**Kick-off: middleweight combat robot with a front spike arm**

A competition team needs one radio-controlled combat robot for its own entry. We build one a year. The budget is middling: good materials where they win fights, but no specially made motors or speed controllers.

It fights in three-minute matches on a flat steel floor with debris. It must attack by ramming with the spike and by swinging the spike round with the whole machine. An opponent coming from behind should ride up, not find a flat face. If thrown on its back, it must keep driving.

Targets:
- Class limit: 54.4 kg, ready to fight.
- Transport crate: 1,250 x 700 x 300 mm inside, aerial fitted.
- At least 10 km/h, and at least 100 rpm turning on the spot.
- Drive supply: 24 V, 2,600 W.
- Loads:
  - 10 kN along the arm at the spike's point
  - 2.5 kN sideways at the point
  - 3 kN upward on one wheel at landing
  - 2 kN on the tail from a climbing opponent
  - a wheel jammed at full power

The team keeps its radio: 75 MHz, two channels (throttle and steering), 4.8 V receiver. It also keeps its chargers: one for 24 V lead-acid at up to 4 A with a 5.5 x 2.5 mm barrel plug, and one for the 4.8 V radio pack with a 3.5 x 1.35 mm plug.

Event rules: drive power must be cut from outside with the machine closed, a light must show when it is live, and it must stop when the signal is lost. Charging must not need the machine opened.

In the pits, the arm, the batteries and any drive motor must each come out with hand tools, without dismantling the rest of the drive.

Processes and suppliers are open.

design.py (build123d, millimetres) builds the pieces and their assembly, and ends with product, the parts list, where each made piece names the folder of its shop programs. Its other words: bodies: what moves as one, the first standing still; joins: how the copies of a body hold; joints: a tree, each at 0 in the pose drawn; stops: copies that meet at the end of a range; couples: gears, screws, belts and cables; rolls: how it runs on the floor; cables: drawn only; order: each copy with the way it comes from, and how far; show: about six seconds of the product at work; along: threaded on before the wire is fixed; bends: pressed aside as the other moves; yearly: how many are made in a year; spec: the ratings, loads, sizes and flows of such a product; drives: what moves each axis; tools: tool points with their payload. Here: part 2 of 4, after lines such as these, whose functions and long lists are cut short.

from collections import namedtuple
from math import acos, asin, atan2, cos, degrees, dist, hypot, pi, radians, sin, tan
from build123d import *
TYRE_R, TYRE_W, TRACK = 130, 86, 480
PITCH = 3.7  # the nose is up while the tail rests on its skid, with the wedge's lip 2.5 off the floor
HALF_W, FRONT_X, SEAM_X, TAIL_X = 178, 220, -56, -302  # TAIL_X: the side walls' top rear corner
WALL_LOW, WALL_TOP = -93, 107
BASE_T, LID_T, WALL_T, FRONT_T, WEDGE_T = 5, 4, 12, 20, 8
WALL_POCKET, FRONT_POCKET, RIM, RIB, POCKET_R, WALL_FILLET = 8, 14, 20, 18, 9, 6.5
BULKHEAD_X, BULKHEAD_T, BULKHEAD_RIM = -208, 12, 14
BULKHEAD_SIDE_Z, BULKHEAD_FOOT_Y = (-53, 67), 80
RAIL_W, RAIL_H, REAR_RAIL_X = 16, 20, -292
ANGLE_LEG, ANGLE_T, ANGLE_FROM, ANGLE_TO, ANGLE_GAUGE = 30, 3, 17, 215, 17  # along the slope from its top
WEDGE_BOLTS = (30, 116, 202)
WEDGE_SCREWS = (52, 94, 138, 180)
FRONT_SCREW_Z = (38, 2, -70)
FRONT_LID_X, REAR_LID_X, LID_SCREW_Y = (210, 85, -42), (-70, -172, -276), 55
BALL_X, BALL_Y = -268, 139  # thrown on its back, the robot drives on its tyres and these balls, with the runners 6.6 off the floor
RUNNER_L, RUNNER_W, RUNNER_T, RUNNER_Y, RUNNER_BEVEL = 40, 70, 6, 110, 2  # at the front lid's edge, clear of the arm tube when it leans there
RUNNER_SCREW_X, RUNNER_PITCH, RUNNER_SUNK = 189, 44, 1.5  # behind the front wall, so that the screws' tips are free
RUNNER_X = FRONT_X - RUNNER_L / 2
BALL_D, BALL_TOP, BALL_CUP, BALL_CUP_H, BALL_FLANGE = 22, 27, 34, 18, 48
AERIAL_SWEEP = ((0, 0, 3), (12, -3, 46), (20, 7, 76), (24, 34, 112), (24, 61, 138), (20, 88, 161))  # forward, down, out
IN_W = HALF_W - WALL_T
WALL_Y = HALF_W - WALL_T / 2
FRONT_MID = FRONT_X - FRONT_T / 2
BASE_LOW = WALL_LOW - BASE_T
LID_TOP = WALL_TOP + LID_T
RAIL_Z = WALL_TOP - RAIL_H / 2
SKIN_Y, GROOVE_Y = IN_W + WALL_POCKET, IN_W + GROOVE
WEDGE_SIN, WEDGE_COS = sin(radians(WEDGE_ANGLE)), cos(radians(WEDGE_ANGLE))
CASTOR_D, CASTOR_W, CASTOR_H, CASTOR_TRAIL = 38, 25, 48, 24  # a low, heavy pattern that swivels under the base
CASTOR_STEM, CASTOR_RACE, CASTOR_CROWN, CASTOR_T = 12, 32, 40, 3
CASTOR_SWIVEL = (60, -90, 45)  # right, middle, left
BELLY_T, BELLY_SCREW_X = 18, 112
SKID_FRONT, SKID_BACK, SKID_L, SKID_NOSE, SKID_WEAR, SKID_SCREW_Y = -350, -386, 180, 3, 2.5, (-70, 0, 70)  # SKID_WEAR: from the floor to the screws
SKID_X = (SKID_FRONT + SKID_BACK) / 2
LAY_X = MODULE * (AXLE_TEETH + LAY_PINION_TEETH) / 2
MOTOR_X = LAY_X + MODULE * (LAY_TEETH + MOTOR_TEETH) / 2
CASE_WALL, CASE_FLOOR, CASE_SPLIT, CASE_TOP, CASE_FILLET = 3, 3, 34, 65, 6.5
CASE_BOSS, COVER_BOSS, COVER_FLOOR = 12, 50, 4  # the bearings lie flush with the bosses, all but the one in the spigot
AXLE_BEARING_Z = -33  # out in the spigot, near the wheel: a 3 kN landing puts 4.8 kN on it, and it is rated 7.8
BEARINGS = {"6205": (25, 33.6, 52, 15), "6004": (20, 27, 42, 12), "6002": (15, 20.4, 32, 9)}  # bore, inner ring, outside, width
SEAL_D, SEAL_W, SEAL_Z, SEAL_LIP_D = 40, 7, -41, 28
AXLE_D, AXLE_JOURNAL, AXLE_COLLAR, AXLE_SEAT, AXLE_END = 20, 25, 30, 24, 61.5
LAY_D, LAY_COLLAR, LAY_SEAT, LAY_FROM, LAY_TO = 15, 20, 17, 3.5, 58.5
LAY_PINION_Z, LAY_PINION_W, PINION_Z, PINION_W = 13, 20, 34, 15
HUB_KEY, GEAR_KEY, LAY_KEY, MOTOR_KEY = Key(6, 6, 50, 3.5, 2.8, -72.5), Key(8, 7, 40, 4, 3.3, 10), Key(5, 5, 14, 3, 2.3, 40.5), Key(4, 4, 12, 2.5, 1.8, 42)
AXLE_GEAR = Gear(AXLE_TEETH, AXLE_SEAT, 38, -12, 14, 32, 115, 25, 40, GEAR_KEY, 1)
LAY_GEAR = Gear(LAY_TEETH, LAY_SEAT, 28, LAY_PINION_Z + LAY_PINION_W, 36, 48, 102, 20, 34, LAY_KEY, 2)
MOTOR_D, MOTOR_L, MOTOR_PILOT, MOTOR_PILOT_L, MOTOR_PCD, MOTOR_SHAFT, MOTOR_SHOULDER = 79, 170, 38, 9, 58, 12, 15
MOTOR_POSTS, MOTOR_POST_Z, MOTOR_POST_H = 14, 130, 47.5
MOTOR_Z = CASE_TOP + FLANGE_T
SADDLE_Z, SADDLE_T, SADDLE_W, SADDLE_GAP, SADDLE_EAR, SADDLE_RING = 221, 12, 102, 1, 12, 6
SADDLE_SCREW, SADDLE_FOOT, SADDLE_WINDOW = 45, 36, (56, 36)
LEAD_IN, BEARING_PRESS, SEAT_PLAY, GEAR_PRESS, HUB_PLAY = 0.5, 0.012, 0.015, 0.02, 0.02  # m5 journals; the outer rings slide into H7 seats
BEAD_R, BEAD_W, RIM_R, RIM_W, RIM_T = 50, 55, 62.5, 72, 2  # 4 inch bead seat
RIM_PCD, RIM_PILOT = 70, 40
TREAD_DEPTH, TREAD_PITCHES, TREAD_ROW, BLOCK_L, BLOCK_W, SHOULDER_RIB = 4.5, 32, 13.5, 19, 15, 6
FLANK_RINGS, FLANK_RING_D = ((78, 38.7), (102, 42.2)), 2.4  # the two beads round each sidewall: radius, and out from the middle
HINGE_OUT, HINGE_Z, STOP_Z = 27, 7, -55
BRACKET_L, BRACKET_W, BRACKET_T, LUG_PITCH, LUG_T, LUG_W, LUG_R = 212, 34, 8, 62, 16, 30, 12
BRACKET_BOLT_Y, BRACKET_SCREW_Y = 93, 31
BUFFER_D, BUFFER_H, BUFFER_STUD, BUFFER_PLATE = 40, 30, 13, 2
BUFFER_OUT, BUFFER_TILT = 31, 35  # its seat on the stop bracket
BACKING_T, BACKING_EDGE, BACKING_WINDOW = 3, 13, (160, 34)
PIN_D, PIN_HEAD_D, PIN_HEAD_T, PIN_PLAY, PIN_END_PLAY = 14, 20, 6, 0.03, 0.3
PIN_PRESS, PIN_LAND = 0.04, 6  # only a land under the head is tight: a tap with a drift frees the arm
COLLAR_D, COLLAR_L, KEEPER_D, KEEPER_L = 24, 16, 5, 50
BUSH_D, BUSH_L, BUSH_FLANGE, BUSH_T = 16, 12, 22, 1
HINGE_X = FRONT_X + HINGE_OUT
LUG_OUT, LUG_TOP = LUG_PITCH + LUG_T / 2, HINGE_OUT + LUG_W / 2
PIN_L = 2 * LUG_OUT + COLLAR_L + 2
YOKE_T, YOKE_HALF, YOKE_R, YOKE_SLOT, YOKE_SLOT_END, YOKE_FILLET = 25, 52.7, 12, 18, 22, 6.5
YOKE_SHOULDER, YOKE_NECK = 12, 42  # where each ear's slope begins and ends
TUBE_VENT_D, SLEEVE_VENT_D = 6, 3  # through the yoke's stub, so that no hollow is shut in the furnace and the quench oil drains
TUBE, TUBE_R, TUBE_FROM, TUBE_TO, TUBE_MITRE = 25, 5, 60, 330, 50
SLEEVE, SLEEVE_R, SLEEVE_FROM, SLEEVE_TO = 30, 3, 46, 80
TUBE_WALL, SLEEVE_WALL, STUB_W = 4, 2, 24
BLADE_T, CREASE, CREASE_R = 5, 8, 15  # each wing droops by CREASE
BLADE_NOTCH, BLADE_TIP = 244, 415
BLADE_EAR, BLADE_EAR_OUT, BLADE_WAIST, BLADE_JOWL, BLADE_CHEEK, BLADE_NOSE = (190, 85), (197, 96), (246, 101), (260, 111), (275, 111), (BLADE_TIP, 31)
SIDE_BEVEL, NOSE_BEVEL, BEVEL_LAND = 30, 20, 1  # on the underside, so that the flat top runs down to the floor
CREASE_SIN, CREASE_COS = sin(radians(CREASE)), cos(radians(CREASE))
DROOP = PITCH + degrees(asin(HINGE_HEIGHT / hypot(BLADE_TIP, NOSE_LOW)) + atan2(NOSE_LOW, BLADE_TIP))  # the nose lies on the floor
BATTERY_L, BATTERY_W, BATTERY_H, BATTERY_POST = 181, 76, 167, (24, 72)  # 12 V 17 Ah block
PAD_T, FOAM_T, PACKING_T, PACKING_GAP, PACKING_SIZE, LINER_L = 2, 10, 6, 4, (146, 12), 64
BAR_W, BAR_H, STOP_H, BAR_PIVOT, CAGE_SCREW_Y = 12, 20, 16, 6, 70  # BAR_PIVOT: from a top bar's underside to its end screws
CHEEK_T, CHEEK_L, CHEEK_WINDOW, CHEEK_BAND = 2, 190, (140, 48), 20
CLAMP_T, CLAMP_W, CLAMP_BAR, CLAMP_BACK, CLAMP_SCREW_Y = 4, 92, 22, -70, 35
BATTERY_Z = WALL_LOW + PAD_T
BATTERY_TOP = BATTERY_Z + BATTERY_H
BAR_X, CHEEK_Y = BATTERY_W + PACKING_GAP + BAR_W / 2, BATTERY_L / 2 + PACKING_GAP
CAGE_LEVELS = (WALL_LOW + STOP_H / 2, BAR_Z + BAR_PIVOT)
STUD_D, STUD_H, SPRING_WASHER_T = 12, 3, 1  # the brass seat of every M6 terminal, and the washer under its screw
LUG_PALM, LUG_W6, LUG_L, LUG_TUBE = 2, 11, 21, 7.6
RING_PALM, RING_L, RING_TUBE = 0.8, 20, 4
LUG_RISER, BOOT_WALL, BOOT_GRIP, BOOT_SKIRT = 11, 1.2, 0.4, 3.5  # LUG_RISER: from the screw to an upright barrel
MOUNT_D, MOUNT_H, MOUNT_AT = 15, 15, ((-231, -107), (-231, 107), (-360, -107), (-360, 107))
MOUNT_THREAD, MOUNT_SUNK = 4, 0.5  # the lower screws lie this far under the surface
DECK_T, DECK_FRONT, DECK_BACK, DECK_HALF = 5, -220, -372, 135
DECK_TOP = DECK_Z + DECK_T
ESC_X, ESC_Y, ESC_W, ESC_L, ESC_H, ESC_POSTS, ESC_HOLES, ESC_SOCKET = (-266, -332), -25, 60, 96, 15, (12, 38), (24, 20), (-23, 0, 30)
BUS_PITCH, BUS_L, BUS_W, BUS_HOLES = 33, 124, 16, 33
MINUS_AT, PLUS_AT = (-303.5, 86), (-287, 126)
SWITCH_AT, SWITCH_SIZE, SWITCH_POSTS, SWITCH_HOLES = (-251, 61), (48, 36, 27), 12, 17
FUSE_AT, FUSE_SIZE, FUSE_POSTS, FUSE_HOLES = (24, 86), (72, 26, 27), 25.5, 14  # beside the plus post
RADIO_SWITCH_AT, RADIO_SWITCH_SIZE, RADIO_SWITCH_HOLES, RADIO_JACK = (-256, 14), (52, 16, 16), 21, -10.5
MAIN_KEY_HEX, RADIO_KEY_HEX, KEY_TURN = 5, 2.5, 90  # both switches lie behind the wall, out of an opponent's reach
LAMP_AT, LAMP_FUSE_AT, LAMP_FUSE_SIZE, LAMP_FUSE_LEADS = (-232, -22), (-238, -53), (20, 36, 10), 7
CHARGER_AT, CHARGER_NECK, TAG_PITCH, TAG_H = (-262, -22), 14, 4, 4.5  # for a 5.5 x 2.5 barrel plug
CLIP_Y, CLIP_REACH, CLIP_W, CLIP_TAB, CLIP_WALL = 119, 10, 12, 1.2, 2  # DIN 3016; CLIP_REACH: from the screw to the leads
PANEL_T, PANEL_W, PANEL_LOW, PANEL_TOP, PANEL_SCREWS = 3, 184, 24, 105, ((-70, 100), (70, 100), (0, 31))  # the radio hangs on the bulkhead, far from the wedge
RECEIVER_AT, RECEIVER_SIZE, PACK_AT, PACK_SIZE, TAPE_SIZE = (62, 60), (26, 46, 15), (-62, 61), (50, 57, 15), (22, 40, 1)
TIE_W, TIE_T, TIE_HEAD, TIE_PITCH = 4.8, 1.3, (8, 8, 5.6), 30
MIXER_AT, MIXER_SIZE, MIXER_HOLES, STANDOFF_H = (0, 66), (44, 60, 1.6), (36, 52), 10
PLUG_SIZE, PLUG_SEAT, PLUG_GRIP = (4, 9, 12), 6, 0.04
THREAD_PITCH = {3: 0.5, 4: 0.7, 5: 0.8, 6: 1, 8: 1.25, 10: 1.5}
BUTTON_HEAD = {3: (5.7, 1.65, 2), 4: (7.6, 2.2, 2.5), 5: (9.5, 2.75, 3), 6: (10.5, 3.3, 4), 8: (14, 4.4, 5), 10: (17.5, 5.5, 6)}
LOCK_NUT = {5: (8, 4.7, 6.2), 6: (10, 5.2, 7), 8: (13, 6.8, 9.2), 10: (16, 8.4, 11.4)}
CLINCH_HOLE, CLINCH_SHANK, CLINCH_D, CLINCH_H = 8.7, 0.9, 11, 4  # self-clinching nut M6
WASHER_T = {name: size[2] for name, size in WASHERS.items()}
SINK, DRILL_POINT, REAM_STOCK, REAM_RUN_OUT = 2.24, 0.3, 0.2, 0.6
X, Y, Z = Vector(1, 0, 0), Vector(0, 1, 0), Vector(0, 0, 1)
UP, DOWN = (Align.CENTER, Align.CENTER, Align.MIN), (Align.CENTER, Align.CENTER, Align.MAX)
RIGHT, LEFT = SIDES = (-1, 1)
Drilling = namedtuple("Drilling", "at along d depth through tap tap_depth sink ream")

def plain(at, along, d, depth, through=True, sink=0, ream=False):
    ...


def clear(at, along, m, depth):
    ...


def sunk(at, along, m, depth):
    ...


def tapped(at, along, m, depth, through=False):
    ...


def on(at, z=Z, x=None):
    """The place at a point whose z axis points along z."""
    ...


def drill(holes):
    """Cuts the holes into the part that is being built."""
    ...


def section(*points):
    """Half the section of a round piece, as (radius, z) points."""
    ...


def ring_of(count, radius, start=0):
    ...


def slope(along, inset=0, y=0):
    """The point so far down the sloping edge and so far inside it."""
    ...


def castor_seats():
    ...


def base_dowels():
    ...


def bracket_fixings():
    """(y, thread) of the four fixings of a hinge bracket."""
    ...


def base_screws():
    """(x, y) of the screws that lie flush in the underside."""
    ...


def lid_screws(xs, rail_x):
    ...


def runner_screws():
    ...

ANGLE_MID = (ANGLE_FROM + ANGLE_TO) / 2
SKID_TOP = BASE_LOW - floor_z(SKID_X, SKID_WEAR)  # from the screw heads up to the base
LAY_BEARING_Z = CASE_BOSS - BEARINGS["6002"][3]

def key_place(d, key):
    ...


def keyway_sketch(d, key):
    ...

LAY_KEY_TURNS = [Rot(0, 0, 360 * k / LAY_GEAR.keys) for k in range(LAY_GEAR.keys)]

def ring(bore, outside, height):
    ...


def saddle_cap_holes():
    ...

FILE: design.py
def make_saddle_cap():
    """Two screws draw it across the gap onto the motor's tail."""
    shoulder = SADDLE_SCREW - 9
    with BuildPart() as cap:
        with BuildSketch() as outline:
            with Locations((0, SADDLE_GAP)):
                Rectangle(SADDLE_W, 2 * SADDLE_EAR, align=(Align.CENTER, Align.MIN))
            with BuildLine():
                ThreePointArc((-shoulder, SADDLE_GAP + 2 * SADDLE_EAR), (0, MOTOR_D / 2 + SADDLE_RING), (shoulder, SADDLE_GAP + 2 * SADDLE_EAR))
                Line((-shoulder, SADDLE_GAP + 2 * SADDLE_EAR), (shoulder, SADDLE_GAP + 2 * SADDLE_EAR))
            make_face()
            fillet([v for v in outline.vertices() if abs(abs(v.X) - shoulder) < 0.1], 7)
            Circle(MOTOR_D / 2, mode=Mode.SUBTRACT)
        extrude(amount=SADDLE_T)
        drill(saddle_cap_holes())
    return cap.part


# ================================================================ Arm
def bracket_holes():
    """x along the wall, z out of it."""
    return [(sunk if m == 8 else clear)((x, 0, BRACKET_T), -Z, m, BRACKET_T) for x, m in bracket_fixings()]


PIN_HOLE = plain((-LUG_OUT, 0, HINGE_OUT), X, PIN_D, 2 * LUG_OUT, sink=PIN_D + 2 * LEAD_IN, ream=True)
BUFFER_SEAT = Pos(0, 0, BUFFER_OUT) * Rot(-BUFFER_TILT, 0, 0)
STOP_HOLES = [plain((s * LUG_OUT, 0, HINGE_OUT), -s * X, PIN_D, LUG_T) for s in SIDES] + [tapped(BUFFER_SEAT.position, -Plane(BUFFER_SEAT).z_dir, 8, BUFFER_STUD + 2)]


def bracket(lugs):
    with BuildPart() as part:
        with BuildSketch():
            RectangleRounded(BRACKET_L, BRACKET_W, 5)
        extrude(amount=BRACKET_T)
        with Locations(*[(x, 0) for x in lugs]):
            Box(LUG_T, LUG_W, LUG_TOP, align=UP)
        fillet(part.edges().filter_by(Axis.X).group_by(Axis.Z)[-1], LUG_R)
        drill(bracket_holes())
    return part.part


def make_hinge_bracket():
    with BuildPart() as hinge:
        add(bracket((-LUG_PITCH, 0, LUG_PITCH)))
        drill([PIN_HOLE])
    return hinge.part


def make_stop_bracket():
    """In place of a middle lug it has a slanted seat for the buffer."""
    with BuildPart() as stop:
        Box(BUFFER_D, BRACKET_W, LUG_TOP, align=UP)
        split(bisect_by=Plane(BUFFER_SEAT), keep=Keep.BOTTOM)
        add(bracket((-LUG_PITCH, LUG_PITCH)))
        drill(STOP_HOLES)
    return stop.part


def make_backing_plate():
    with BuildPart() as backing:
        with BuildSketch():
            with Locations((0, (HINGE_Z + STOP_Z) / 2)):
                RectangleRounded(2 * (BRACKET_BOLT_Y + BACKING_EDGE), HINGE_Z - STOP_Z + 2 * BACKING_EDGE, POCKET_R)
                RectangleRounded(*BACKING_WINDOW, POCKET_R, mode=Mode.SUBTRACT)
        extrude(amount=BACKING_T)
        drill([clear((y, z, 0), Z, m, BACKING_T) for z in (HINGE_Z, STOP_Z) for y, m in bracket_fixings()])
    return backing.part


def yoke_outline():
    half = [(-YOKE_T / 2, YOKE_SLOT / 2), (-YOKE_T / 2, YOKE_HALF), (YOKE_SHOULDER, YOKE_HALF), (YOKE_NECK, STUB_W / 2), (TUBE_FROM, STUB_W / 2)]
    with BuildSketch() as outline:
        Polygon((YOKE_SLOT_END, YOKE_SLOT / 2), (YOKE_SLOT_END, -YOKE_SLOT / 2), *[(x, -y) for x, y in half], *half[::-1], align=None)
        fillet([v for v in outline.vertices() if v.X > 0 and v.X < TUBE_FROM and abs(v.Y) < YOKE_HALF - 1], YOKE_FILLET)
    return outline.sketch


YOKE_HOLE = plain((0, -YOKE_HALF, 0), Y, BUSH_D, 2 * YOKE_HALF)
YOKE_LEAD_INS = [plain((0, s * YOKE_HALF, 0), -s * Y, BUSH_D, 2, sink=BUSH_D + 2 * LEAD_IN) for s in SIDES]
YOKE_VENTS = [plain((TUBE_FROM, 0, 0), -X, TUBE_VENT_D, TUBE_FROM - YOKE_SLOT_END + 1), plain(((SLEEVE_FROM + TUBE_FROM) / 2, 0, YOKE_T / 2), -Z, SLEEVE_VENT_D, YOKE_T / 2, through=False)]


def make_yoke():
    with BuildPart() as yoke:
        extrude(yoke_outline(), amount=YOKE_T / 2, both=True)
        fillet(yoke.edges().filter_by(Axis.Y).group_by(Axis.X)[0], YOKE_R)
        drill([YOKE_HOLE, *YOKE_LEAD_INS, *YOKE_VENTS])
    return yoke.part


def box_tube(size, wall, corner, start, end, mitre=0):
    with BuildPart() as tube:
        with BuildSketch(Plane.YZ.offset(start)):
            RectangleRounded(size, size, corner)
            RectangleRounded(size - 2 * wall, size - 2 * wall, corner - wall, mode=Mode.SUBTRACT)
        extrude(amount=end - start + size)
        split(bisect_by=Plane((end, 0, 0), z_dir=(cos(radians(mitre)), 0, -sin(radians(mitre)))), keep=Keep.BOTTOM)
    return tube.part


def make_sleeve():
    return box_tube(SLEEVE, SLEEVE_WALL, SLEEVE_R, SLEEVE_FROM, SLEEVE_TO)


def make_arm_tube():
    return box_tube(TUBE, TUBE_WALL, TUBE_R, TUBE_FROM, TUBE_TO, TUBE_MITRE)


WING_ROOT = CREASE_R * tan(radians(CREASE))  # from the ridge line to where the crease ends
WING = ((BLADE_NOTCH, TUBE / 2), BLADE_EAR, BLADE_EAR_OUT, BLADE_WAIST, BLADE_JOWL, BLADE_CHEEK, BLADE_NOSE)
CUTTING_EDGES = ((BLADE_CHEEK, BLADE_NOSE, SIDE_BEVEL), (BLADE_NOSE, (BLADE_TIP, 0), NOSE_BEVEL))


def make_blade():
    """The ridge line of the underside is the x axis."""
    wing_plane = Plane.XY.rotated((-CREASE, 0, 0))
    rise = BLADE_T - BEVEL_LAND
    with BuildPart() as blade:
        with BuildSketch(wing_plane):
            Polygon((BLADE_TIP, WING_ROOT), *WING[::-1], (BLADE_NOTCH, WING_ROOT), align=None)
        extrude(amount=BLADE_T)
        revolve(blade.faces().sort_by(Axis.Y)[0], Axis((0, 0, -CREASE_R / CREASE_COS), X), CREASE)
        for a, b, angle in CUTTING_EDGES:
            start, end = (wing_plane.from_local_coords((*p, rise)) for p in (a, b))
            way = (end - start).normalized()
            with BuildSketch(Plane(start, way.cross(wing_plane.z_dir), -way)):
                Polygon((-1, tan(radians(angle))), (-1, -2 * rise), (2 * rise / tan(radians(angle)), -2 * rise), align=None)
            extrude(amount=BLADE_TIP, both=True, mode=Mode.SUBTRACT)
        mirror(about=Plane.XZ)
    return blade.part


KEEPER_Z = -(2 * LUG_OUT + PIN_END_PLAY + COLLAR_L / 2)
KEEPER_HOLE = plain((PIN_D / 2, 0, KEEPER_Z), -X, KEEPER_D, PIN_D)


def hinge_pin_profile():
    r, land, head = (PIN_D - PIN_PLAY) / 2, (PIN_D + PIN_PRESS) / 2, PIN_HEAD_D / 2
    return [(r - 1, -PIN_L), (r, 1 - PIN_L), (r, -PIN_LAND - 1), (land, -PIN_LAND), (land, 0), (head, 0), (head, PIN_HEAD_T - 1), (head - 1, PIN_HEAD_T)]


def make_hinge_pin():
    with BuildPart() as pin:
        revolve(section((0, -PIN_L), *hinge_pin_profile(), (0, PIN_HEAD_T)))
        drill([KEEPER_HOLE])
    return pin.part


COLLAR_HOLE = plain((COLLAR_D / 2, 0, COLLAR_L / 2), -X, KEEPER_D, COLLAR_D)


def collar_profile():
    r = COLLAR_D / 2
    return [(r - 1, 0), (r, 1), (r, COLLAR_L - 2), (r - 2, COLLAR_L)]


def make_collar():
    with BuildPart() as collar:
        revolve(section((PIN_D / 2, 0), *collar_profile(), (PIN_D / 2, COLLAR_L)))
        drill([COLLAR_HOLE])
    return collar.part


# ================================================================ Battery cage, deck and radio panel
def cage_bar_holes(height, pivot, screw_y):
    holes = [tapped((0, s * CHEEK_Y, pivot), -s * Y, 6, 16) for s in SIDES]
    return holes + [tapped((0, s * screw_y, 0), Z, 6, height, through=True) for s in SIDES]


BAR_HOLES, BATTERY_STOP_HOLES = cage_bar_holes(BAR_H, BAR_PIVOT, CLAMP_SCREW_Y), cage_bar_holes(STOP_H, STOP_H / 2, CAGE_SCREW_Y)


def cage_bar(height, holes):
    with BuildPart() as bar:
        Box(BAR_W, 2 * CHEEK_Y, height, align=UP)
        drill(holes)
    return bar.part


def make_battery_bar():
    return cage_bar(BAR_H, BAR_HOLES)


def make_battery_stop():
    return cage_bar(STOP_H, BATTERY_STOP_HOLES)


def make_battery_cheek():
    """It takes a ram from the top bars down to the stops on the base; in a side blow it leans on the gear cover."""
    with BuildPart() as cheek:
        with BuildSketch(), Locations((0, (WALL_LOW + BATTERY_TOP) / 2)):
            RectangleRounded(CHEEK_L, BATTERY_TOP - WALL_LOW, 3)
            with GridLocations(1, CHEEK_WINDOW[1] + CHEEK_BAND, 1, 2):
                RectangleRounded(*CHEEK_WINDOW, POCKET_R, mode=Mode.SUBTRACT)
        extrude(amount=CHEEK_T)
        drill([clear((s * BAR_X, z, 0), Z, 6, CHEEK_T) for s in SIDES for z in CAGE_LEVELS])
    return cheek.part


def make_battery_clamp():
    length = CHEEK_L / 2 - CLAMP_BACK
    with BuildPart() as clamp:
        with BuildSketch(), Locations((CLAMP_BACK + length / 2, 0)):
            RectangleRounded(length, CLAMP_W, POCKET_R)
            RectangleRounded(length - 2 * CLAMP_BAR, CLAMP_W - 2 * CLAMP_BAR, POCKET_R, mode=Mode.SUBTRACT)
        extrude(amount=CLAMP_T)
        drill([clear((BAR_X, s * CLAMP_SCREW_Y, 0), Z, 6, CLAMP_T) for s in SIDES])
    return clamp.part


def pad(length, width, thickness, corner=POCKET_R):
    with BuildPart() as sheet:
        with BuildSketch():
            RectangleRounded(length, width, corner)
        extrude(amount=thickness)
    return sheet.part


def make_tray_pad():
    return pad(2 * BATTERY_W - 2, BATTERY_L - 1, PAD_T)


def make_clamp_pad():
    """Firm closed-cell foam, squeezed by a third."""
    return pad(-2 * CLAMP_BACK, CLAMP_W, FOAM_T)


def make_battery_packing():
    """The same foam, which takes up the batteries' tolerance on all four sides."""
    return pad(*PACKING_SIZE, PACKING_T, 2)


def make_lid_liner():
    """Keeps a dented lid off the battery terminals."""
    return pad(LINER_L, BATTERY_L - 1, PAD_T)


def unit_screws():
    """(x, y) of the M4 screws that come up through the deck."""
    spots = [(x + u * ESC_HOLES[0], ESC_Y + v * ESC_HOLES[1]) for x in ESC_X for u in SIDES for v in SIDES]
    return spots + [(x + u * BUS_HOLES, y) for x, y in (MINUS_AT, PLUS_AT) for u in SIDES]


def deck_holes():
    return [clear((x, y, DECK_T), -Z, 4, DECK_T) for x, y in (*MOUNT_AT, *unit_screws())]


def make_deck():
    with BuildPart() as deck:
        with BuildSketch(), Locations(((DECK_FRONT + DECK_BACK) / 2, 0)):
            RectangleRounded(DECK_FRONT - DECK_BACK, 2 * DECK_HALF, 6)
        extrude(amount=DECK_T)
        drill(deck_holes())
    return deck.part


def standoffs():
    """The mixer lies across the panel."""
    return [(MIXER_AT[0] + u * MIXER_HOLES[1] / 2, MIXER_AT[1] + v * MIXER_HOLES[0] / 2) for u in SIDES for v in SIDES]


def radio_panel_holes():
    """x toward the right wall, y up."""
    ties = [(PACK_AT[0] + u * TIE_PITCH / 2, PACK_AT[1] + v * (PACK_SIZE[1] + TIE_T) / 2) for u in SIDES for v in SIDES]
    return [clear((x, y, PANEL_T), -Z, m, PANEL_T) for m, spots in ((3, standoffs()), (4, PANEL_SCREWS), (5, ties)) for x, y in spots]


def make_radio_panel():
    with BuildPart() as panel:
        with BuildSketch(), Locations((0, PANEL_LOW)):
            RectangleRounded(PANEL_W, PANEL_TOP - PANEL_LOW, 6, align=(Align.CENTER, Align.MIN))
        extrude(amount=PANEL_T)
        drill(radio_panel_holes())
    return panel.part


def make_mixer_board():
    with BuildPart() as board:
        with BuildSketch():
            Rectangle(*MIXER_SIZE[:2])
            with GridLocations(*MIXER_HOLES, 2, 2):
                Circle(1.6, mode=Mode.SUBTRACT)
        extrude(amount=MIXER_SIZE[2])
    return board.part


# ================================================================ Bought units
def thread(at, along, m, depth):
    """A tapped hole in a bought unit."""
    return Drilling(Vector(at), Vector(along), m, depth, True, m, depth, 0, False)


def threads(holes):
    return [{"male": False, "d": h.tap, "pitch": THREAD_PITCH[h.tap], "from": list(h.at), "to": list(h.at + h.along * h.depth)} for h in holes]


def terminals(holes):
    """Raises a brass seat under each M6 terminal hole of the unit that is being built."""
    for hole in holes:
        if hole.tap == 6:
            with Locations(on(hole.at, -hole.along)):
                Cylinder(STUD_D / 2, STUD_H + 1, align=DOWN)


def make_tyre():
    step, a, b, w = 360 / TREAD_PITCHES, BLOCK_L / 2, BLOCK_W / 2, TYRE_W / 2
    bead = [(RIM_R + 1, BEAD_W / 2 + 5), (RIM_R - 4.5, BEAD_W / 2), (BEAD_R, BEAD_W / 2), (BEAD_R, 0)]
    flank, shoulder = (TYRE_R - 22, w - 1.5), (TYRE_R - 3, w - 19)
    with BuildSketch(Plane.XZ) as tread:
        with BuildLine():
            ThreePointArc(flank, (TYRE_R - 9, w - 7), shoulder)
            mirror(about=Plane.XZ)
            ThreePointArc(shoulder, (TYRE_R, 0), (shoulder[0], -shoulder[1]))
            Line(flank, (flank[0], -flank[1]))
        make_face()
    with BuildPart() as knobs:  # one pitch of the tread: five studs, and two ribs on each shoulder
        for row in range(-2, 3):
            with BuildSketch(Plane.YZ.rotated((0, 0, step * (1 + row % 2 / 2))).offset(TYRE_R - 10 - 2 * abs(row))), Locations((0, row * TREAD_ROW)):
                Polygon((-a, 0), (-a / 3, -b), (a / 3, -b), (a, 0), (a / 3, b), (-a / 3, b), align=None)
            extrude(amount=15)
        with Locations(Rot(0, 0, step * 1.25), Rot(0, 0, step * 1.75)), Locations(*[(TYRE_R - 10, 0, s * (w - 1)) for s in SIDES]):
            Box(20, SHOULDER_RIB, 14)
        revolve(tread.sketch, mode=Mode.INTERSECT)
    with BuildPart() as tyre:
        with BuildSketch(Plane.XZ):
            with BuildLine():
                Polyline(*bead)
                ThreePointArc(bead[0], (TYRE_R - 36, w), flank)
                Polyline(flank, (TYRE_R - 11, w - 9.5), (TYRE_R - TREAD_DEPTH - 1, w - 22.5), (TYRE_R - TREAD_DEPTH, 0))
                mirror(about=Plane.XZ)
            make_face()
            with Locations(*[(r, s * out) for r, out in FLANK_RINGS for s in SIDES]):
                Circle(FLANK_RING_D / 2)
            with Locations((TYRE_R - 43, 0)):  # the air between the beads
                Circle(31, mode=Mode.SUBTRACT)
                Rectangle(TYRE_R, BEAD_W - 16, align=(Align.MAX, Align.CENTER), mode=Mode.SUBTRACT)
        revolve()
        add([knobs.part.rotate(Axis.Z, k * step, transform=True) for k in range(TREAD_PITCHES)])
    return tyre.part


def make_rim():
    """Two pressed dishes, back to back, with the tube's valve."""
    w, t = BEAD_W / 2, RIM_T
    half = [(RIM_PILOT / 2, t), (BEAD_R - t - 2, t), (BEAD_R - t, t + 2), (BEAD_R - t, w), (BEAD_R, w + t), (RIM_R - 5.5, w + t), (RIM_R - t, w + 5.5), (RIM_R - t, RIM_W / 2),
            (RIM_R, RIM_W / 2), (RIM_R, w + 4.5), (RIM_R - 4.5, w), (BEAD_R, w)]
    with BuildPart() as rim:
        revolve(section(*half, *[(r, -z) for r, z in half[::-1]]))
        with Locations(on((BEAD_R, 0, -9), (-1, 0, -1), Y)):
            Cylinder(4, 14, align=UP)
            Cylinder(3, 26, align=UP)
        drill([clear((x, y, t), -Z, 8, 2 * t) for x, y in ring_of(4, RIM_PCD / 2, 45)])
    return rim.part


MOTOR_HOLES = [thread((x, y, 0), Z, 6, 14) for x, y in ring_of(4, MOTOR_PCD / 2, 45)]
MOTOR_TERMINALS = [thread((s * MOTOR_POSTS, -MOTOR_POST_H, MOTOR_POST_Z), Y, 6, 10) for s in SIDES]
ARMATURE_R, ARMATURE_FROM, ARMATURE_TO = 26, 22, 148


def make_motor():
    """Its face is z = 0, and the shaft points to -z."""
    r, bore, pilot = MOTOR_D / 2, MOTOR_SHOULDER / 2 + 0.05, MOTOR_PILOT / 2 - 0.02
    with BuildPart() as motor:
        revolve(section((bore, -MOTOR_PILOT_L), (pilot - LEAD_IN, -MOTOR_PILOT_L), (pilot, LEAD_IN - MOTOR_PILOT_L), (pilot, 0), (r - 1, 0), (r, 1), (r, MOTOR_L - 3), (r - 3, MOTOR_L),
                        (0, MOTOR_L), (0, MOTOR_L - 5), (bore, MOTOR_L - 5), (bore, ARMATURE_TO + 1), (ARMATURE_R + 1, ARMATURE_TO + 1), (ARMATURE_R + 1, ARMATURE_FROM - 1), (bore, ARMATURE_FROM - 1)))
        with Locations((0, STUD_H - MOTOR_POST_H + 7, MOTOR_POST_Z)):
            Box(2 * MOTOR_POSTS + STUD_D + 4, 14, STUD_D + 6)
        terminals(MOTOR_TERMINALS)
        drill(MOTOR_HOLES + MOTOR_TERMINALS)
    return motor.part


ROTOR_TIP = PINION_Z + LEAD_IN - MOTOR_Z
ROTOR_HOLE = thread((0, 0, ROTOR_TIP), Z, 4, 12)


def make_rotor():
    r, neck, shoulder = MOTOR_SHAFT / 2, MOTOR_SHOULDER / 2, PINION_Z + PINION_W - MOTOR_Z
    with BuildPart() as rotor:
        revolve(section((0, ROTOR_TIP), (r - LEAD_IN, ROTOR_TIP), (r, ROTOR_TIP + LEAD_IN), (r, shoulder), (neck, shoulder), (neck, ARMATURE_FROM), (ARMATURE_R, ARMATURE_FROM),
                        (ARMATURE_R, ARMATURE_TO), (neck, ARMATURE_TO), (neck, MOTOR_L - 5.1), (0, MOTOR_L - 5.1)))
        extrude(Pos(0, 0, -MOTOR_Z) * keyway_sketch(MOTOR_SHAFT, MOTOR_KEY), amount=MOTOR_KEY.h, mode=Mode.SUBTRACT)
        drill([ROTOR_HOLE])
    return rotor.part


def make_inner_ring(bearing):
    bore, inner, _, width = BEARINGS[bearing]
    with BuildPart() as race:
        add(ring(bore, inner, width))
        chamfer(race.edges().filter_by(GeomType.CIRCLE).group_by(SortBy.RADIUS)[0], 0.3)
    return race.part


def make_outer_ring(bearing):
    _, inner, outside, width = BEARINGS[bearing]
    return ring(inner + 0.1, outside, width)


def make_seal():
    r, out, w = AXLE_JOURNAL / 2, SEAL_D / 2, SEAL_W
    with BuildPart() as seal:
        revolve(section((r + 1.5, 0), (out - 0.5, 0), (out, 0.7), (out, w), (out - 2, w), (out - 2, 2), (r + 2.2, 2), (r + 2.5, w - 0.5), (r + 1.5, w - 0.5), (r, w - 2), (r + 1.4, 2)))
    return seal.part


def make_key(key):
    with BuildPart() as part:
        with BuildSketch():
            SlotOverall(key.length, key.w)
        extrude(amount=key.h)
    return part.part


def make_dowel(d, length):
    with BuildPart() as dowel:
        Cylinder(d / 2, length, align=UP)
        chamfer(dowel.edges().filter_by(GeomType.CIRCLE), 0.1 * d)
    return dowel.part


def make_bush():
    r = (PIN_D + 0.05) / 2
    with BuildPart() as bush:
        revolve(section((r, BUSH_T - BUSH_L), (BUSH_D / 2, BUSH_T - BUSH_L), (BUSH_D / 2, 0), (BUSH_FLANGE / 2, 0), (BUSH_FLANGE / 2, BUSH_T), (r, BUSH_T)))
    return bush.part


def make_keeper():
    return ring(KEEPER_D - 2, KEEPER_D, KEEPER_L)


def make_buffer():
    with BuildPart() as buffer:
        Cylinder(BUFFER_D / 2, BUFFER_H, align=UP)
        fillet(buffer.edges().group_by(Axis.Z)[-1], 3)
        Cylinder(BUFFER_D / 2 - 1, BUFFER_PLATE, align=UP, mode=Mode.SUBTRACT)
    return buffer.part


def make_buffer_stud():
    with BuildPart() as stud:
        Cylinder(BUFFER_D / 2 - 1, BUFFER_PLATE, align=UP)
        Cylinder(4, BUFFER_STUD, align=DOWN)
    return stud.part


CASTOR_AXLE = Vector(-CASTOR_TRAIL, 0, CASTOR_D / 2 - CASTOR_H)
CROWN_TOP, CROWN_LOW, KING_PIN_LOW = -4, -9, -13


def make_castor_plate():
    """The upper race, with the king pin that screws it home: a hexagon key reaches it past the wheel."""
    r = CASTOR_RACE / 2
    with BuildPart() as top:
        revolve(section((0, CASTOR_STEM), (4, CASTOR_STEM), (5, CASTOR_STEM - 1), (5, 0), (r, 0), (r, CROWN_TOP), (5, CROWN_TOP), (5, CROWN_LOW - 0.1), (8, CROWN_LOW - 0.1),
                        (7, KING_PIN_LOW), (0, KING_PIN_LOW)))
        with BuildSketch(Plane.XY.offset(KING_PIN_LOW)):
            RegularPolygon(3, 6, major_radius=False)
        extrude(amount=5, mode=Mode.SUBTRACT)
    return top.part


def make_castor_fork():
    gap, top, (x, _, z) = CASTOR_W + 4, CROWN_LOW + 1, CASTOR_AXLE
    with BuildPart() as fork:
        with BuildSketch(Plane.XZ):
            Polygon((-14, top), (x - 7, z + 3), (x + 5, z - 6), (10, top - 6), (10, top), align=None)
            with Locations((x, z)):
                Circle(9)
        extrude(amount=gap / 2 + CASTOR_T, both=True)
        Box(3 * CASTOR_D, gap, CASTOR_H, align=DOWN, mode=Mode.SUBTRACT)
        revolve(section((5.1, CROWN_LOW), (CASTOR_CROWN / 2, CROWN_LOW), (CASTOR_CROWN / 2, CROWN_TOP - 1), (CASTOR_CROWN / 2 - 1, CROWN_TOP - 0.1), (5.1, CROWN_TOP - 0.1)))
        with Locations(on(CASTOR_AXLE, Y)):
            Cylinder(6, gap + 2 * CASTOR_T + 3)
            Cylinder(6, gap, mode=Mode.SUBTRACT)
            Cylinder(4, gap)
    return fork.part


def make_castor_wheel():
    r, w = CASTOR_D / 2, CASTOR_W / 2
    half = [(4.1, w + 1.8), (8, w + 1.8), (8, w - 3), (r - 7, w - 3), (r - 6, w), (r, w)]
    with BuildPart() as wheel:
        revolve(section(*half, *[(u, -z) for u, z in half[::-1]]))
        fillet(wheel.edges().filter_by(GeomType.CIRCLE).group_by(SortBy.RADIUS)[-1], 4)
    return wheel.part


BALL_Z, BALL_STUD = BALL_TOP - BALL_D / 2, 16


def make_ball_housing():
    r = BALL_CUP / 2
    with BuildPart() as housing:
        revolve(section((0, -BALL_STUD), (4, -BALL_STUD), (4, 0), (BALL_FLANGE / 2, 0), (BALL_FLANGE / 2, 2), (r + 1, 3), (r, 5), (r, BALL_CUP_H - 4),
                        (r - 3, BALL_CUP_H), (r - 6, BALL_CUP_H + 2), (0, BALL_CUP_H + 2)))
        with Locations((0, 0, BALL_Z)):
            Sphere(BALL_D / 2 + 0.05, mode=Mode.SUBTRACT)
    return housing.part


def make_ball():
    with BuildPart() as ball:
        Sphere(BALL_D / 2)
    return ball.part


AERIAL_STUD = WALL_T + 10


def make_aerial():
    with BuildPart() as aerial:
        with BuildLine() as whip:
            Spline(*[(x, -down, out) for x, down, out in AERIAL_SWEEP], tangents=((0, 0, 1), (-0.1, -0.75, 0.65)))
        with BuildSketch(Plane.XY.offset(AERIAL_SWEEP[0][2])):
            Circle(2)
        sweep(path=whip.line)
        Cylinder(4.5, AERIAL_SWEEP[0][2], align=UP)
        Cylinder(3, AERIAL_STUD, align=DOWN)
    return aerial.part


def block(size, holes, radius=3):
    """A moulded housing with its terminals and tapped feet."""
    with BuildPart() as housing:
        with BuildSketch():
            RectangleRounded(*size[:2], radius)
        extrude(amount=size[2])
        terminals(holes)
        drill(holes)
    return housing.part


BATTERY_TERMINALS = [thread((BATTERY_POST[0], s * BATTERY_POST[1], BATTERY_H + STUD_H), -Z, 6, 10) for s in SIDES]
SWITCH_THREADS = [thread((s * SWITCH_POSTS, 0, SWITCH_SIZE[2] + STUD_H), -Z, 6, 10) for s in SIDES] + [thread((s * SWITCH_HOLES, 0, 0), Z, 5, 10) for s in SIDES]
FUSE_THREADS = [thread((s * FUSE_POSTS, 0, FUSE_SIZE[2] + STUD_H), -Z, 6, 10) for s in SIDES] + [thread((s * FUSE_HOLES, 0, 0), Z, 5, 10) for s in SIDES]
ESC_THREADS = [thread((u * ESC_POSTS[0], v * ESC_POSTS[1], ESC_H + STUD_H), -Z, 6, 10) for u in SIDES for v in SIDES]
ESC_THREADS += [thread((u * ESC_HOLES[0], v * ESC_HOLES[1], 0), Z, 4, 9) for u in SIDES for v in SIDES]
BUS_WAYS = [(k - 1.5) * BUS_PITCH for k in range(4)]
BUS_BAR_THREADS = [thread((x, 0, ESC_H + STUD_H), -Z, 6, 9) for x in BUS_WAYS]
BUS_BASE_THREADS = [thread((s * BUS_HOLES, 0, 0), Z, 4, 7) for s in SIDES]
BUS_BAR = (BUS_L - 8, BUS_W - 3, 6)


def make_battery():
    return block((BATTERY_W, BATTERY_L, BATTERY_H), BATTERY_TERMINALS)


def switch_key_section(hexagon, play=0):
    neck, collar, nose, step, foot = hexagon + play, 1.4 * hexagon + play, -0.6 * hexagon, 1.2 * hexagon - play, 2.4 * hexagon + play
    return section((0, nose), (neck, nose), (neck, step), (collar, step), (collar, foot), (0, foot))


def make_main_switch():
    with BuildPart() as switch:
        add(block(SWITCH_SIZE, SWITCH_THREADS))
        revolve(switch_key_section(MAIN_KEY_HEX, 0.05), mode=Mode.SUBTRACT)
    return switch.part


def make_switch_key(hexagon):
    with BuildPart() as key:
        revolve(switch_key_section(hexagon))
        with BuildSketch():
            RegularPolygon(hexagon / 2, 6, major_radius=False)
        extrude(amount=0.6 * hexagon, both=True, mode=Mode.SUBTRACT)
    return key.part


CHARGE_WAY = (-FUSE_SIZE[0] / 2 - 5, -6, 10)

def make_fuse_holder():
    with BuildPart() as holder:
        add(block(FUSE_SIZE, FUSE_THREADS))
        with Locations((0, 0, FUSE_SIZE[2])):
            Box(29, 19, 8, align=UP)  # the main fuse
        with Locations(on(CHARGE_WAY, -X)):
            Box(10, 10, 6, align=DOWN)  # the charging fuse
    return holder.part


def socket(at):
    """Cuts the keyed pocket for a servo plug."""
    with Locations(at):
        add(make_plug(PLUG_GRIP).moved(Pos(0, 0, -PLUG_SEAT)), mode=Mode.SUBTRACT)


def make_plug(under=0):
    with BuildPart() as plug:
        with BuildSketch() as outline:
            Rectangle(PLUG_SIZE[0] - under, PLUG_SIZE[1])
            chamfer(outline.vertices().group_by(Axis.X)[0], 1)
        extrude(amount=PLUG_SIZE[2])
    return plug.part


def make_controller():
    hump, fan = ESC_SOCKET[2], (5, 0)
    with BuildPart() as controller:
        add(block((ESC_W, ESC_L, ESC_H), ESC_THREADS))
        with Locations((0, 0, ESC_H)):
            Box(ESC_W - 4, 50, hump - ESC_H, align=UP)
        with BuildSketch(Plane.XY.offset(hump)), Locations(fan):
            RectangleRounded(40, 40, 4)
            Circle(18.5, mode=Mode.SUBTRACT)
            Circle(10)
            with PolarLocations(14, 7):
                Rectangle(11, 2, rotation=30)
        extrude(amount=10)
        socket(ESC_SOCKET)
    return controller.part


def make_bus_bar():
    with BuildPart() as bar:
        with Locations((0, 0, ESC_H - 1)):
            Box(*BUS_BAR, align=DOWN)
        terminals(BUS_BAR_THREADS)
        drill(BUS_BAR_THREADS)
    return bar.part


def make_bus_base():
    """It is moulded round the bar, and leaves only the four seats bare."""
    with BuildPart() as base:
        add(block((BUS_L, BUS_W, ESC_H), BUS_BASE_THREADS))
        with Locations((0, 0, ESC_H - 1)):
            Box(*BUS_BAR, align=DOWN, mode=Mode.SUBTRACT)
            with Locations(*[(x, 0) for x in BUS_WAYS]):
                Cylinder(STUD_D / 2, STUD_H, align=UP, mode=Mode.SUBTRACT)
    return base.part


RECEIVER_SOCKETS = [(s * 6, 15, RECEIVER_SIZE[2]) for s in SIDES]


def make_receiver():
    with BuildPart() as receiver:
        Box(*RECEIVER_SIZE, align=UP)
        fillet(receiver.edges().filter_by(Axis.Z), 2)
        for at in RECEIVER_SOCKETS:
            socket(at)
    return receiver.part


def make_radio_pack():
    length, width, d = PACK_SIZE
    with BuildPart() as pack:
        with BuildSketch(Plane.YZ), Locations((0, d / 2)):
            SlotOverall(width, d)
        extrude(amount=length / 2, both=True)
    return pack.part


def make_cable_tie():
    """Round the radio pack and through the panel behind it."""
    _, width, d = PACK_SIZE
    back = TAPE_SIZE[2] + PANEL_T
    with BuildPart() as tie:
        with BuildSketch(Plane.YZ):
            for grow, mode in ((TIE_T, Mode.ADD), (0, Mode.SUBTRACT)):
                with Locations((0, d / 2)):
                    SlotOverall(width + 2 * grow, d + 2 * grow, mode=mode)
                    Rectangle(width + 2 * grow, d / 2 + back + grow, align=(Align.CENTER, Align.MAX), mode=mode)
        extrude(amount=TIE_W / 2, both=True)
        with Locations((0, 0, d)):
            Box(*TIE_HEAD, align=UP)
    return tie.part


def make_tape():
    with BuildPart() as tape:
        Box(*TAPE_SIZE, align=UP)
    return tape.part


LAMP_BARREL = 24


def make_lamp():
    with BuildPart() as lamp:
        revolve(section((0, -LAMP_BARREL), (6, -LAMP_BARREL), (6, 0), (7, 0), (7, 1.3), (4, 2), (3, 3.5), (0, 3.5)))
    return lamp.part


def make_charge_socket():
    with BuildPart() as jack:
        revolve(section((0, -CHARGER_NECK), (6, -CHARGER_NECK), (6, 0), (6.9, 0), (6.9, 2), (3.15, 2), (3.15, -8), (1.2, -8), (1.2, 0), (0, 0)))
        with Locations(*[(x, 0, -CHARGER_NECK) for x in (0, TAG_PITCH)]):
            Box(0.4, 2.2, TAG_H, align=DOWN)
    return jack.part


def panel_nut(m, flats):
    with BuildPart() as nut:
        with BuildSketch():
            RegularPolygon(flats / 2, 6, major_radius=False)
            Circle(m / 2, mode=Mode.SUBTRACT)
        extrude(amount=2.5)
    return nut.part


RADIO_SWITCH_THREADS = [thread((s * RADIO_SWITCH_HOLES, 0, 0), Z, 4, 8) for s in SIDES]
RADIO_SOCKETS = [(x, 0, RADIO_SWITCH_SIZE[2]) for x in (18, 4)]  # from the pack, to the mixer


def make_radio_switch():
    """Turned off, it puts the pack onto its charging jack, which takes a 3.5 x 1.35 barrel plug."""
    with BuildPart() as switch:
        add(block(RADIO_SWITCH_SIZE, RADIO_SWITCH_THREADS))
        revolve(switch_key_section(RADIO_KEY_HEX, 0.05), mode=Mode.SUBTRACT)
        with Locations((RADIO_JACK, 0)):
            Cylinder(1.95, 9, align=UP, mode=Mode.SUBTRACT)
            Cylinder(0.65, 9, align=UP)
        for at in RADIO_SOCKETS:
            socket(at)
    return switch.part


def make_lamp_fuse():
    return block(LAMP_FUSE_SIZE, [])


def make_cable_clip(bundle):
    """A P-clip: its tab lies on z = 0, and the leads run along y."""
    with BuildPart() as clip:
        with BuildSketch(Plane.XZ):
            with Locations((-CLIP_W / 2, 0)):
                Rectangle(CLIP_REACH + (bundle + CLIP_W) / 2, CLIP_TAB, align=Align.MIN)
            with Locations((CLIP_REACH + bundle / 2, bundle / 2 + CLIP_WALL)):
                Circle(bundle / 2 + CLIP_WALL)
                Circle(bundle / 2, mode=Mode.SUBTRACT)
        extrude(amount=CLIP_W / 2, both=True)
        drill([clear((0, 0, 0), Z, 5, CLIP_TAB)])
    return clip.part


def lug(palm, length, tube, upright=False):
    """A crimp terminal for an M6 screw; the wire leaves along +x, or upward."""
    with BuildPart() as part:
        with BuildSketch():
            Circle(LUG_W6 / 2)
            Rectangle(12, tube, align=(Align.MIN, Align.CENTER))
            Circle(3.2, mode=Mode.SUBTRACT)
        extrude(amount=palm)
        with Locations(on((LUG_RISER, 0, length - 1)) if upright else on((length, 0, tube / 2 + 0.2), X)):
            Cylinder(tube / 2 + 0.1, length - (1.2 if upright else 9), align=DOWN)
            Cylinder(tube / 2 - 1, 9, align=DOWN, mode=Mode.SUBTRACT)
    return part.part


def make_boot(upright=False):
    """It is pushed over a terminal screw, whose washer lies on z = 0, and covers seat, lug and barrel."""
    head, barrel, seat_r, along = SPRING_WASHER_T + BUTTON_HEAD[6][1], LUG_TUBE / 2 + 0.3, STUD_D / 2 + 0.2, (Align.MIN, Align.CENTER, Align.MIN)
    length, roof = (LUG_RISER, 0) if upright else (LUG_L + 2, 2 * barrel - LUG_PALM)
    with BuildPart() as boot:
        with Locations((0, 0, -BOOT_SKIRT)):
            Cylinder(seat_r + BOOT_WALL, BOOT_SKIRT + head + BOOT_WALL, align=UP)
            Box(length, 2 * (barrel + BOOT_WALL), BOOT_SKIRT + roof + BOOT_WALL, align=along)
        if upright:
            with Locations((LUG_RISER, 0, -BOOT_SKIRT)):
                Cylinder(barrel + BOOT_WALL, BOOT_SKIRT + LUG_L, align=UP)
                Cylinder(barrel, BOOT_SKIRT + LUG_L, align=UP, mode=Mode.SUBTRACT)
        else:
            with Locations((seat_r + 2, 0, 0)):
                Box(length, 2 * barrel, roof, align=along, mode=Mode.SUBTRACT)
        with Locations((0, 0, -BOOT_SKIRT)):
            Cylinder(seat_r, BOOT_SKIRT, align=UP, mode=Mode.SUBTRACT)
            Box(length + 1, 2 * barrel - 0.2, BOOT_SKIRT, align=along, mode=Mode.SUBTRACT)
        Cylinder((LUG_W6 - BOOT_GRIP) / 2, head, align=UP, mode=Mode.SUBTRACT)
    return boot.part


MOUNT_THREADS = [thread((0, 0, 0), Z, 4, MOUNT_THREAD), thread((0, 0, MOUNT_H), -Z, 4, MOUNT_THREAD)]
STANDOFF_THREADS = [thread((0, 0, 0), Z, 3, STANDOFF_H)]


def make_mount():
    with BuildPart() as mount:
        Cylinder(MOUNT_D / 2, MOUNT_H, align=UP)
        drill(MOUNT_THREADS)
    return mount.part


def make_standoff():
    with BuildPart() as standoff:
        with BuildSketch():
            RegularPolygon(2.75, 6, major_radius=False)
        extrude(amount=STANDOFF_H)
        drill(STANDOFF_THREADS)
    return standoff.part


def make_screw(name):
    standard, size = name.split(" M")
    m, length = map(int, size.split("x"))
    head, high, key = BUTTON_HEAD[m]
    shank = [(0, -length), (m / 2 - 0.1 * m, -length), (m / 2, 0.1 * m - length)]
    with BuildPart() as screw:
        if standard == "ISO7380":
            with BuildSketch(Plane.XZ):
                with BuildLine():
                    Polyline((0.35 * m, high), (0, high), *shank, (m / 2, 0), (head / 2, 0), (head / 2, 0.15 * high))
                    RadiusArc((head / 2, 0.15 * high), (0.35 * m, high), -head * 0.55)
                make_face()
            revolve()
        elif standard == "ISO10642":
            high = 0
            revolve(section(*shank, (m / 2, (1 - SINK) * m / 2), (SINK * m / 2, 0), (0, 0)))
        elif standard == "ISO4762":
            high, head, key = m, {4: 7, 5: 8.5, 6: 10}[m], m - 1
            revolve(section(*shank, (m / 2, 0), (head / 2, 0), (head / 2, 0.9 * m), (head / 2 - 0.1 * m, m), (0, m)))
        else:
            revolve(section(*shank, (m / 2, 0), (0, 0)))
            with BuildSketch():
                RegularPolygon(LOCK_NUT[m][0] / 2, 6, major_radius=False)
            extrude(amount=0.66 * m)
        if standard != "ISO4017":
            with BuildSketch(Plane.XY.offset(high)):
                RegularPolygon(key / 2, 6, major_radius=False)
            extrude(amount=-0.35 * m, mode=Mode.SUBTRACT)
    return screw.part


def make_terminal_screw():
    with BuildPart() as screw:
        with Locations((0, 0, SPRING_WASHER_T)):
            add(make_screw("ISO7380 M6x10"))
        Cylinder(LUG_W6 / 2, SPRING_WASHER_T, align=UP)
    return screw.part


def make_clinch_nut():
    with BuildPart() as nut:
        revolve(section((3, -CLINCH_SHANK), (CLINCH_HOLE / 2, -CLINCH_SHANK), (CLINCH_HOLE / 2, 0), (CLINCH_D / 2, 0), (CLINCH_D / 2, CLINCH_H), (3, CLINCH_H)))
    return nut.part


def make_lock_nut(m):
    flats, hexagon, height = LOCK_NUT[m]
    with BuildPart() as nut:
        with BuildSketch():
            RegularPolygon(flats / 2, 6, major_radius=False)
        extrude(amount=hexagon)
        Cone(0.5 * flats, 0.4 * flats, height, align=UP)
        Cylinder(m / 2, height, align=UP, mode=Mode.SUBTRACT)
    return nut.part


# ================================================================ Where each copy sits in the body
STANCE = Pos(0, 0, TYRE_R) * Rot(0, -PITCH, 0)
DRIVES = [on((0, s * IN_W, 0), -s * Y, -s * X) for s in SIDES]
ARM = Pos(HINGE_X, 0, HINGE_Z) * Rot(0, DROOP, 0)
WEDGE_OUT, WEDGE_DOWN = Vector(-WEDGE_SIN, 0, WEDGE_COS), Vector(-WEDGE_COS, 0, -WEDGE_SIN)
CASTORS = castor_seats()
FORKS = [c * Rot(0, 0, turn) for c, turn in zip(CASTORS, CASTOR_SWIVEL)]
BATTERIES = [Pos(s * BATTERY_W / 2, 0, BATTERY_Z) * Rot(0, 0, 90 + 90 * s) for s in SIDES]  # rear, front; plus lies on each one's -y
CONTROLLERS = [Pos(x, ESC_Y, DECK_TOP) for x in ESC_X]  # for the left motor, for the right motor
BUSES = [Pos(*at, DECK_TOP) for at in (MINUS_AT, PLUS_AT)]
MOTORS = [d * Pos(MOTOR_X, 0, MOTOR_Z) for d in DRIVES]
SWITCH, FUSE, RADIO_SWITCH = (on((x, y, z), -Y) for (x, z), y in ((SWITCH_AT, SKIN_Y), (FUSE_AT, IN_W), (RADIO_SWITCH_AT, SKIN_Y)))
LAMP_TAPE = on((LAMP_FUSE_AT[0], SKIN_Y, LAMP_FUSE_AT[1]), -Y, Z)
LAMP_FUSE = LAMP_TAPE * Pos(0, 0, TAPE_SIZE[2])
CLIPS = [on((SEAM_X, s * CLIP_Y, WALL_TOP - RAIL_H), -Z, s * Y) for s in SIDES]
CLIPS.append(CLIPS[1] * Pos(0, 0, CLIP_TAB) * Rot(0, 0, 180))  # for the right motor's pair, for plus, for minus
PANEL = on((BULKHEAD_X - BULKHEAD_T / 2, 0, 0), -X, -Y)
RECEIVER, RADIO_PACK = (PANEL * Pos(*at, PANEL_T + TAPE_SIZE[2]) for at in (RECEIVER_AT, PACK_AT))
MIXER = PANEL * Pos(*MIXER_AT, PANEL_T + STANDOFF_H) * Rot(0, 0, 90)
BRACKETS = [on((FRONT_X, 0, z), X) for z in (HINGE_Z, STOP_Z)]
BACKING_X = FRONT_X - FRONT_T + FRONT_POCKET - BACKING_T


def both(*places):
    """The same places in the right drive, then in the left one."""
    return [d * p for d in DRIVES for p in places]


def terminal(unit, hole, way):
    """The seat of a terminal, with x the way that its wire leaves."""
    return on((unit * Pos(hole.at)).position, (unit * Pos(-hole.along)).position - unit.position, way)


def toward(angle):
    return X.rotate(Axis.Z, angle)


LUGS = {"battery plus": terminal(BATTERIES[1], BATTERY_TERMINALS[0], X), "battery minus": terminal(BATTERIES[0], BATTERY_TERMINALS[1], toward(118)),
        "rear link": terminal(BATTERIES[0], BATTERY_TERMINALS[0], toward(-112)), "front link": terminal(BATTERIES[1], BATTERY_TERMINALS[1], toward(-68)),
        "fuse out": terminal(FUSE, FUSE_THREADS[0], -X), "switch in": terminal(SWITCH, SWITCH_THREADS[1], X), "switch out": terminal(SWITCH, SWITCH_THREADS[0], -X)}
for k, name in enumerate(("left", "right")):
    LUGS |= {f"{name} minus bar": terminal(BUSES[0], BUS_BAR_THREADS[3 - 2 * k], -Y), f"{name} plus bar": terminal(BUSES[1], BUS_BAR_THREADS[2 - 2 * k], -Y),
             f"{name} minus": terminal(CONTROLLERS[k], ESC_THREADS[3], Y), f"{name} plus": terminal(CONTROLLERS[k], ESC_THREADS[1], Y),
             f"{name} out A": terminal(CONTROLLERS[k], ESC_THREADS[2], -Y), f"{name} out B": terminal(CONTROLLERS[k], ESC_THREADS[0], -Y),
             f"{name} motor A": terminal(MOTORS[1 - k], MOTOR_TERMINALS[1 - k], -Y), f"{name} motor B": terminal(MOTORS[1 - k], MOTOR_TERMINALS[k], -Y)}
FEEDS = {"minus feed": terminal(BUSES[0], BUS_BAR_THREADS[2], Y), "plus feed": terminal(BUSES[1], BUS_BAR_THREADS[1], -Y), "fuse in": terminal(FUSE, FUSE_THREADS[1], X)}
RINGS = {"minus ring": terminal(BUSES[0], BUS_BAR_THREADS[0], toward(150)), "plus ring": terminal(BUSES[1], BUS_BAR_THREADS[3], X)}
TERMINALS = {name: seat * Pos(0, 0, palm) for lugs, palm in ((LUGS, LUG_PALM), (RINGS, RING_PALM), (FEEDS, LUG_PALM)) for name, seat in lugs.items()}
PLUGS = [RECEIVER * Pos(at) for at in RECEIVER_SOCKETS] + [c * Pos(ESC_SOCKET) for c in CONTROLLERS] + [RADIO_SWITCH * Pos(at) for at in RADIO_SOCKETS]

PLACES = {
    "Base": [Pos(0, 0, BASE_LOW)], "Right wall": [Pos(0, -IN_W, 0)], "Left wall": [Pos(0, IN_W, 0)], "Front wall": [Pos(FRONT_X, 0, 0)],
    "Front lid": [Pos(0, 0, WALL_TOP)], "Rear lid": [Pos(0, 0, WALL_TOP)], "Wedge plate": [on(slope(0), WEDGE_OUT, WEDGE_DOWN)],
    "Wedge angle": [on(slope(ANGLE_MID, 0, s * IN_W), -WEDGE_OUT, -s * WEDGE_DOWN) for s in SIDES],
    "Bulkhead": [on((BULKHEAD_X - BULKHEAD_T / 2, 0, 0), X)], "Seam rail": [Pos(SEAM_X, 0, RAIL_Z)], "Rear rail": [Pos(REAR_RAIL_X, 0, RAIL_Z)],
    "Belly board": [Pos(0, 0, BASE_LOW - BELLY_T)], "Skid": [Pos(SKID_X, 0, BASE_LOW)], "Wedge brace": [on(slope(WEDGE_BOLTS[1]), -WEDGE_OUT, -WEDGE_DOWN)],
    "Base dowel": [Pos(x, y, BASE_LOW) for x, y in base_dowels()],
    "Base screw": [on((x, y, BASE_LOW), -Z) for use in ("walls", "bulkhead", "saddles") for x, y in base_screws()[use]],
    "Front screw": [on((FRONT_MID, s * HALF_W, z), s * Y) for s in SIDES for z in FRONT_SCREW_Z],
    "Bulkhead screw": [on((BULKHEAD_X, s * HALF_W, z), s * Y) for s in SIDES for z in BULKHEAD_SIDE_Z],
    "Rail screw": [on((x, s * HALF_W, RAIL_Z), s * Y) for s in SIDES for x in (SEAM_X, REAR_RAIL_X)],
    "Lid screw": [Pos(x, y, LID_TOP) for x, y in lid_screws(FRONT_LID_X, FRONT_MID) + lid_screws(REAR_LID_X, REAR_RAIL_X)],
    "Wedge washer": [on(slope(a, ANGLE_GAUGE, s * HALF_W), s * Y) for s in SIDES for a in WEDGE_BOLTS],
    "Wedge bolt": [on(slope(a, ANGLE_GAUGE, s * (HALF_W + WASHER_T["Wedge washer"])), s * Y) for s in SIDES for a in WEDGE_BOLTS],
    "Wedge bolt nut": [on(slope(a, ANGLE_GAUGE, s * (IN_W - ANGLE_T)), -s * Y) for s in SIDES for a in WEDGE_BOLTS[::2]],
    "Wedge screw washer": [on(slope(a, -WEDGE_T, s * (IN_W - ANGLE_GAUGE)), WEDGE_OUT) for s in SIDES for a in WEDGE_SCREWS],
    "Wedge screw": [on(slope(a, -WEDGE_T - WASHER_T["Wedge screw washer"], s * (IN_W - ANGLE_GAUGE)), WEDGE_OUT) for s in SIDES for a in WEDGE_SCREWS],
    "Wedge nut": [on(slope(a, ANGLE_T, s * (IN_W - ANGLE_GAUGE)), -WEDGE_OUT) for s in SIDES for a in WEDGE_SCREWS],
    "Belly washer": [on((BELLY_SCREW_X, s * WALL_Y, BASE_LOW - BELLY_T), -Z) for s in SIDES],
    "Belly screw": [on((BELLY_SCREW_X, s * WALL_Y, BASE_LOW - BELLY_T - WASHER_T["Belly washer"]), -Z) for s in SIDES],
    "Skid screw": [on((SKID_X, y, BASE_LOW - SKID_TOP), -Z) for y in SKID_SCREW_Y], "Base nut": [Pos(SKID_X, y, WALL_LOW) for y in SKID_SCREW_Y],
    "Castor plate": CASTORS, "Castor fork": FORKS, "Castor wheel": [f * on(CASTOR_AXLE, Y) for f in FORKS],
    "Ball housing": [Pos(BALL_X, s * BALL_Y, LID_TOP) for s in SIDES], "Ball": [Pos(BALL_X, s * BALL_Y, LID_TOP + BALL_Z) for s in SIDES],
    "Ball nut": [on((BALL_X, s * BALL_Y, WALL_TOP), -Z) for s in SIDES],
    "Lid runner": [Pos(RUNNER_X, s * RUNNER_Y, LID_TOP) for s in SIDES], "Runner screw": [Pos(x, y, LID_TOP + RUNNER_T - RUNNER_SUNK) for x, y in runner_screws()],
    # drives
    **{name: DRIVES for name in ("Gear case", "Gear cover", "Axle", "Axle gear", "Hub")}, "Motor flange": both(Pos(0, 0, CASE_TOP)),
    **{name: both(Pos(LAY_X, 0, 0)) for name in ("Layshaft", "Lay gear")},
    **{f"Axle bearing {part}": both(Pos(0, 0, AXLE_BEARING_Z)) for part in ("inner ring", "outer ring")},
    **{f"Cover bearing {part}": both(Pos(0, 0, COVER_BOSS)) for part in ("inner ring", "outer ring")},
    **{f"Lay bearing {part}": both(Pos(LAY_X, 0, LAY_BEARING_Z), Pos(LAY_X, 0, COVER_BOSS)) for part in ("inner ring", "outer ring")},
    "Seal": both(Pos(0, 0, SEAL_Z)), "Axle spacer": both(Pos(0, 0, AXLE_GEAR.top)), "Lay spacer": both(Pos(LAY_X, 0, LAY_GEAR.top)),
    "Motor": MOTORS, "Rotor": MOTORS, "Motor pinion": both(Pos(MOTOR_X, 0, 0)),
    "Hub key": both(key_place(AXLE_D, HUB_KEY)), "Gear key": both(key_place(AXLE_SEAT, GEAR_KEY)),
    "Lay key": both(*[Pos(LAY_X, 0, 0) * turn * key_place(LAY_SEAT, LAY_KEY) for turn in LAY_KEY_TURNS]), "Motor key": both(Pos(MOTOR_X, 0, 0) * key_place(MOTOR_SHAFT, MOTOR_KEY)),
    "Pinion washer": both(on((MOTOR_X, 0, PINION_Z), -Z)), "Pinion screw": both(on((MOTOR_X, 0, PINION_Z - WASHER_T["Pinion washer"]), -Z)),
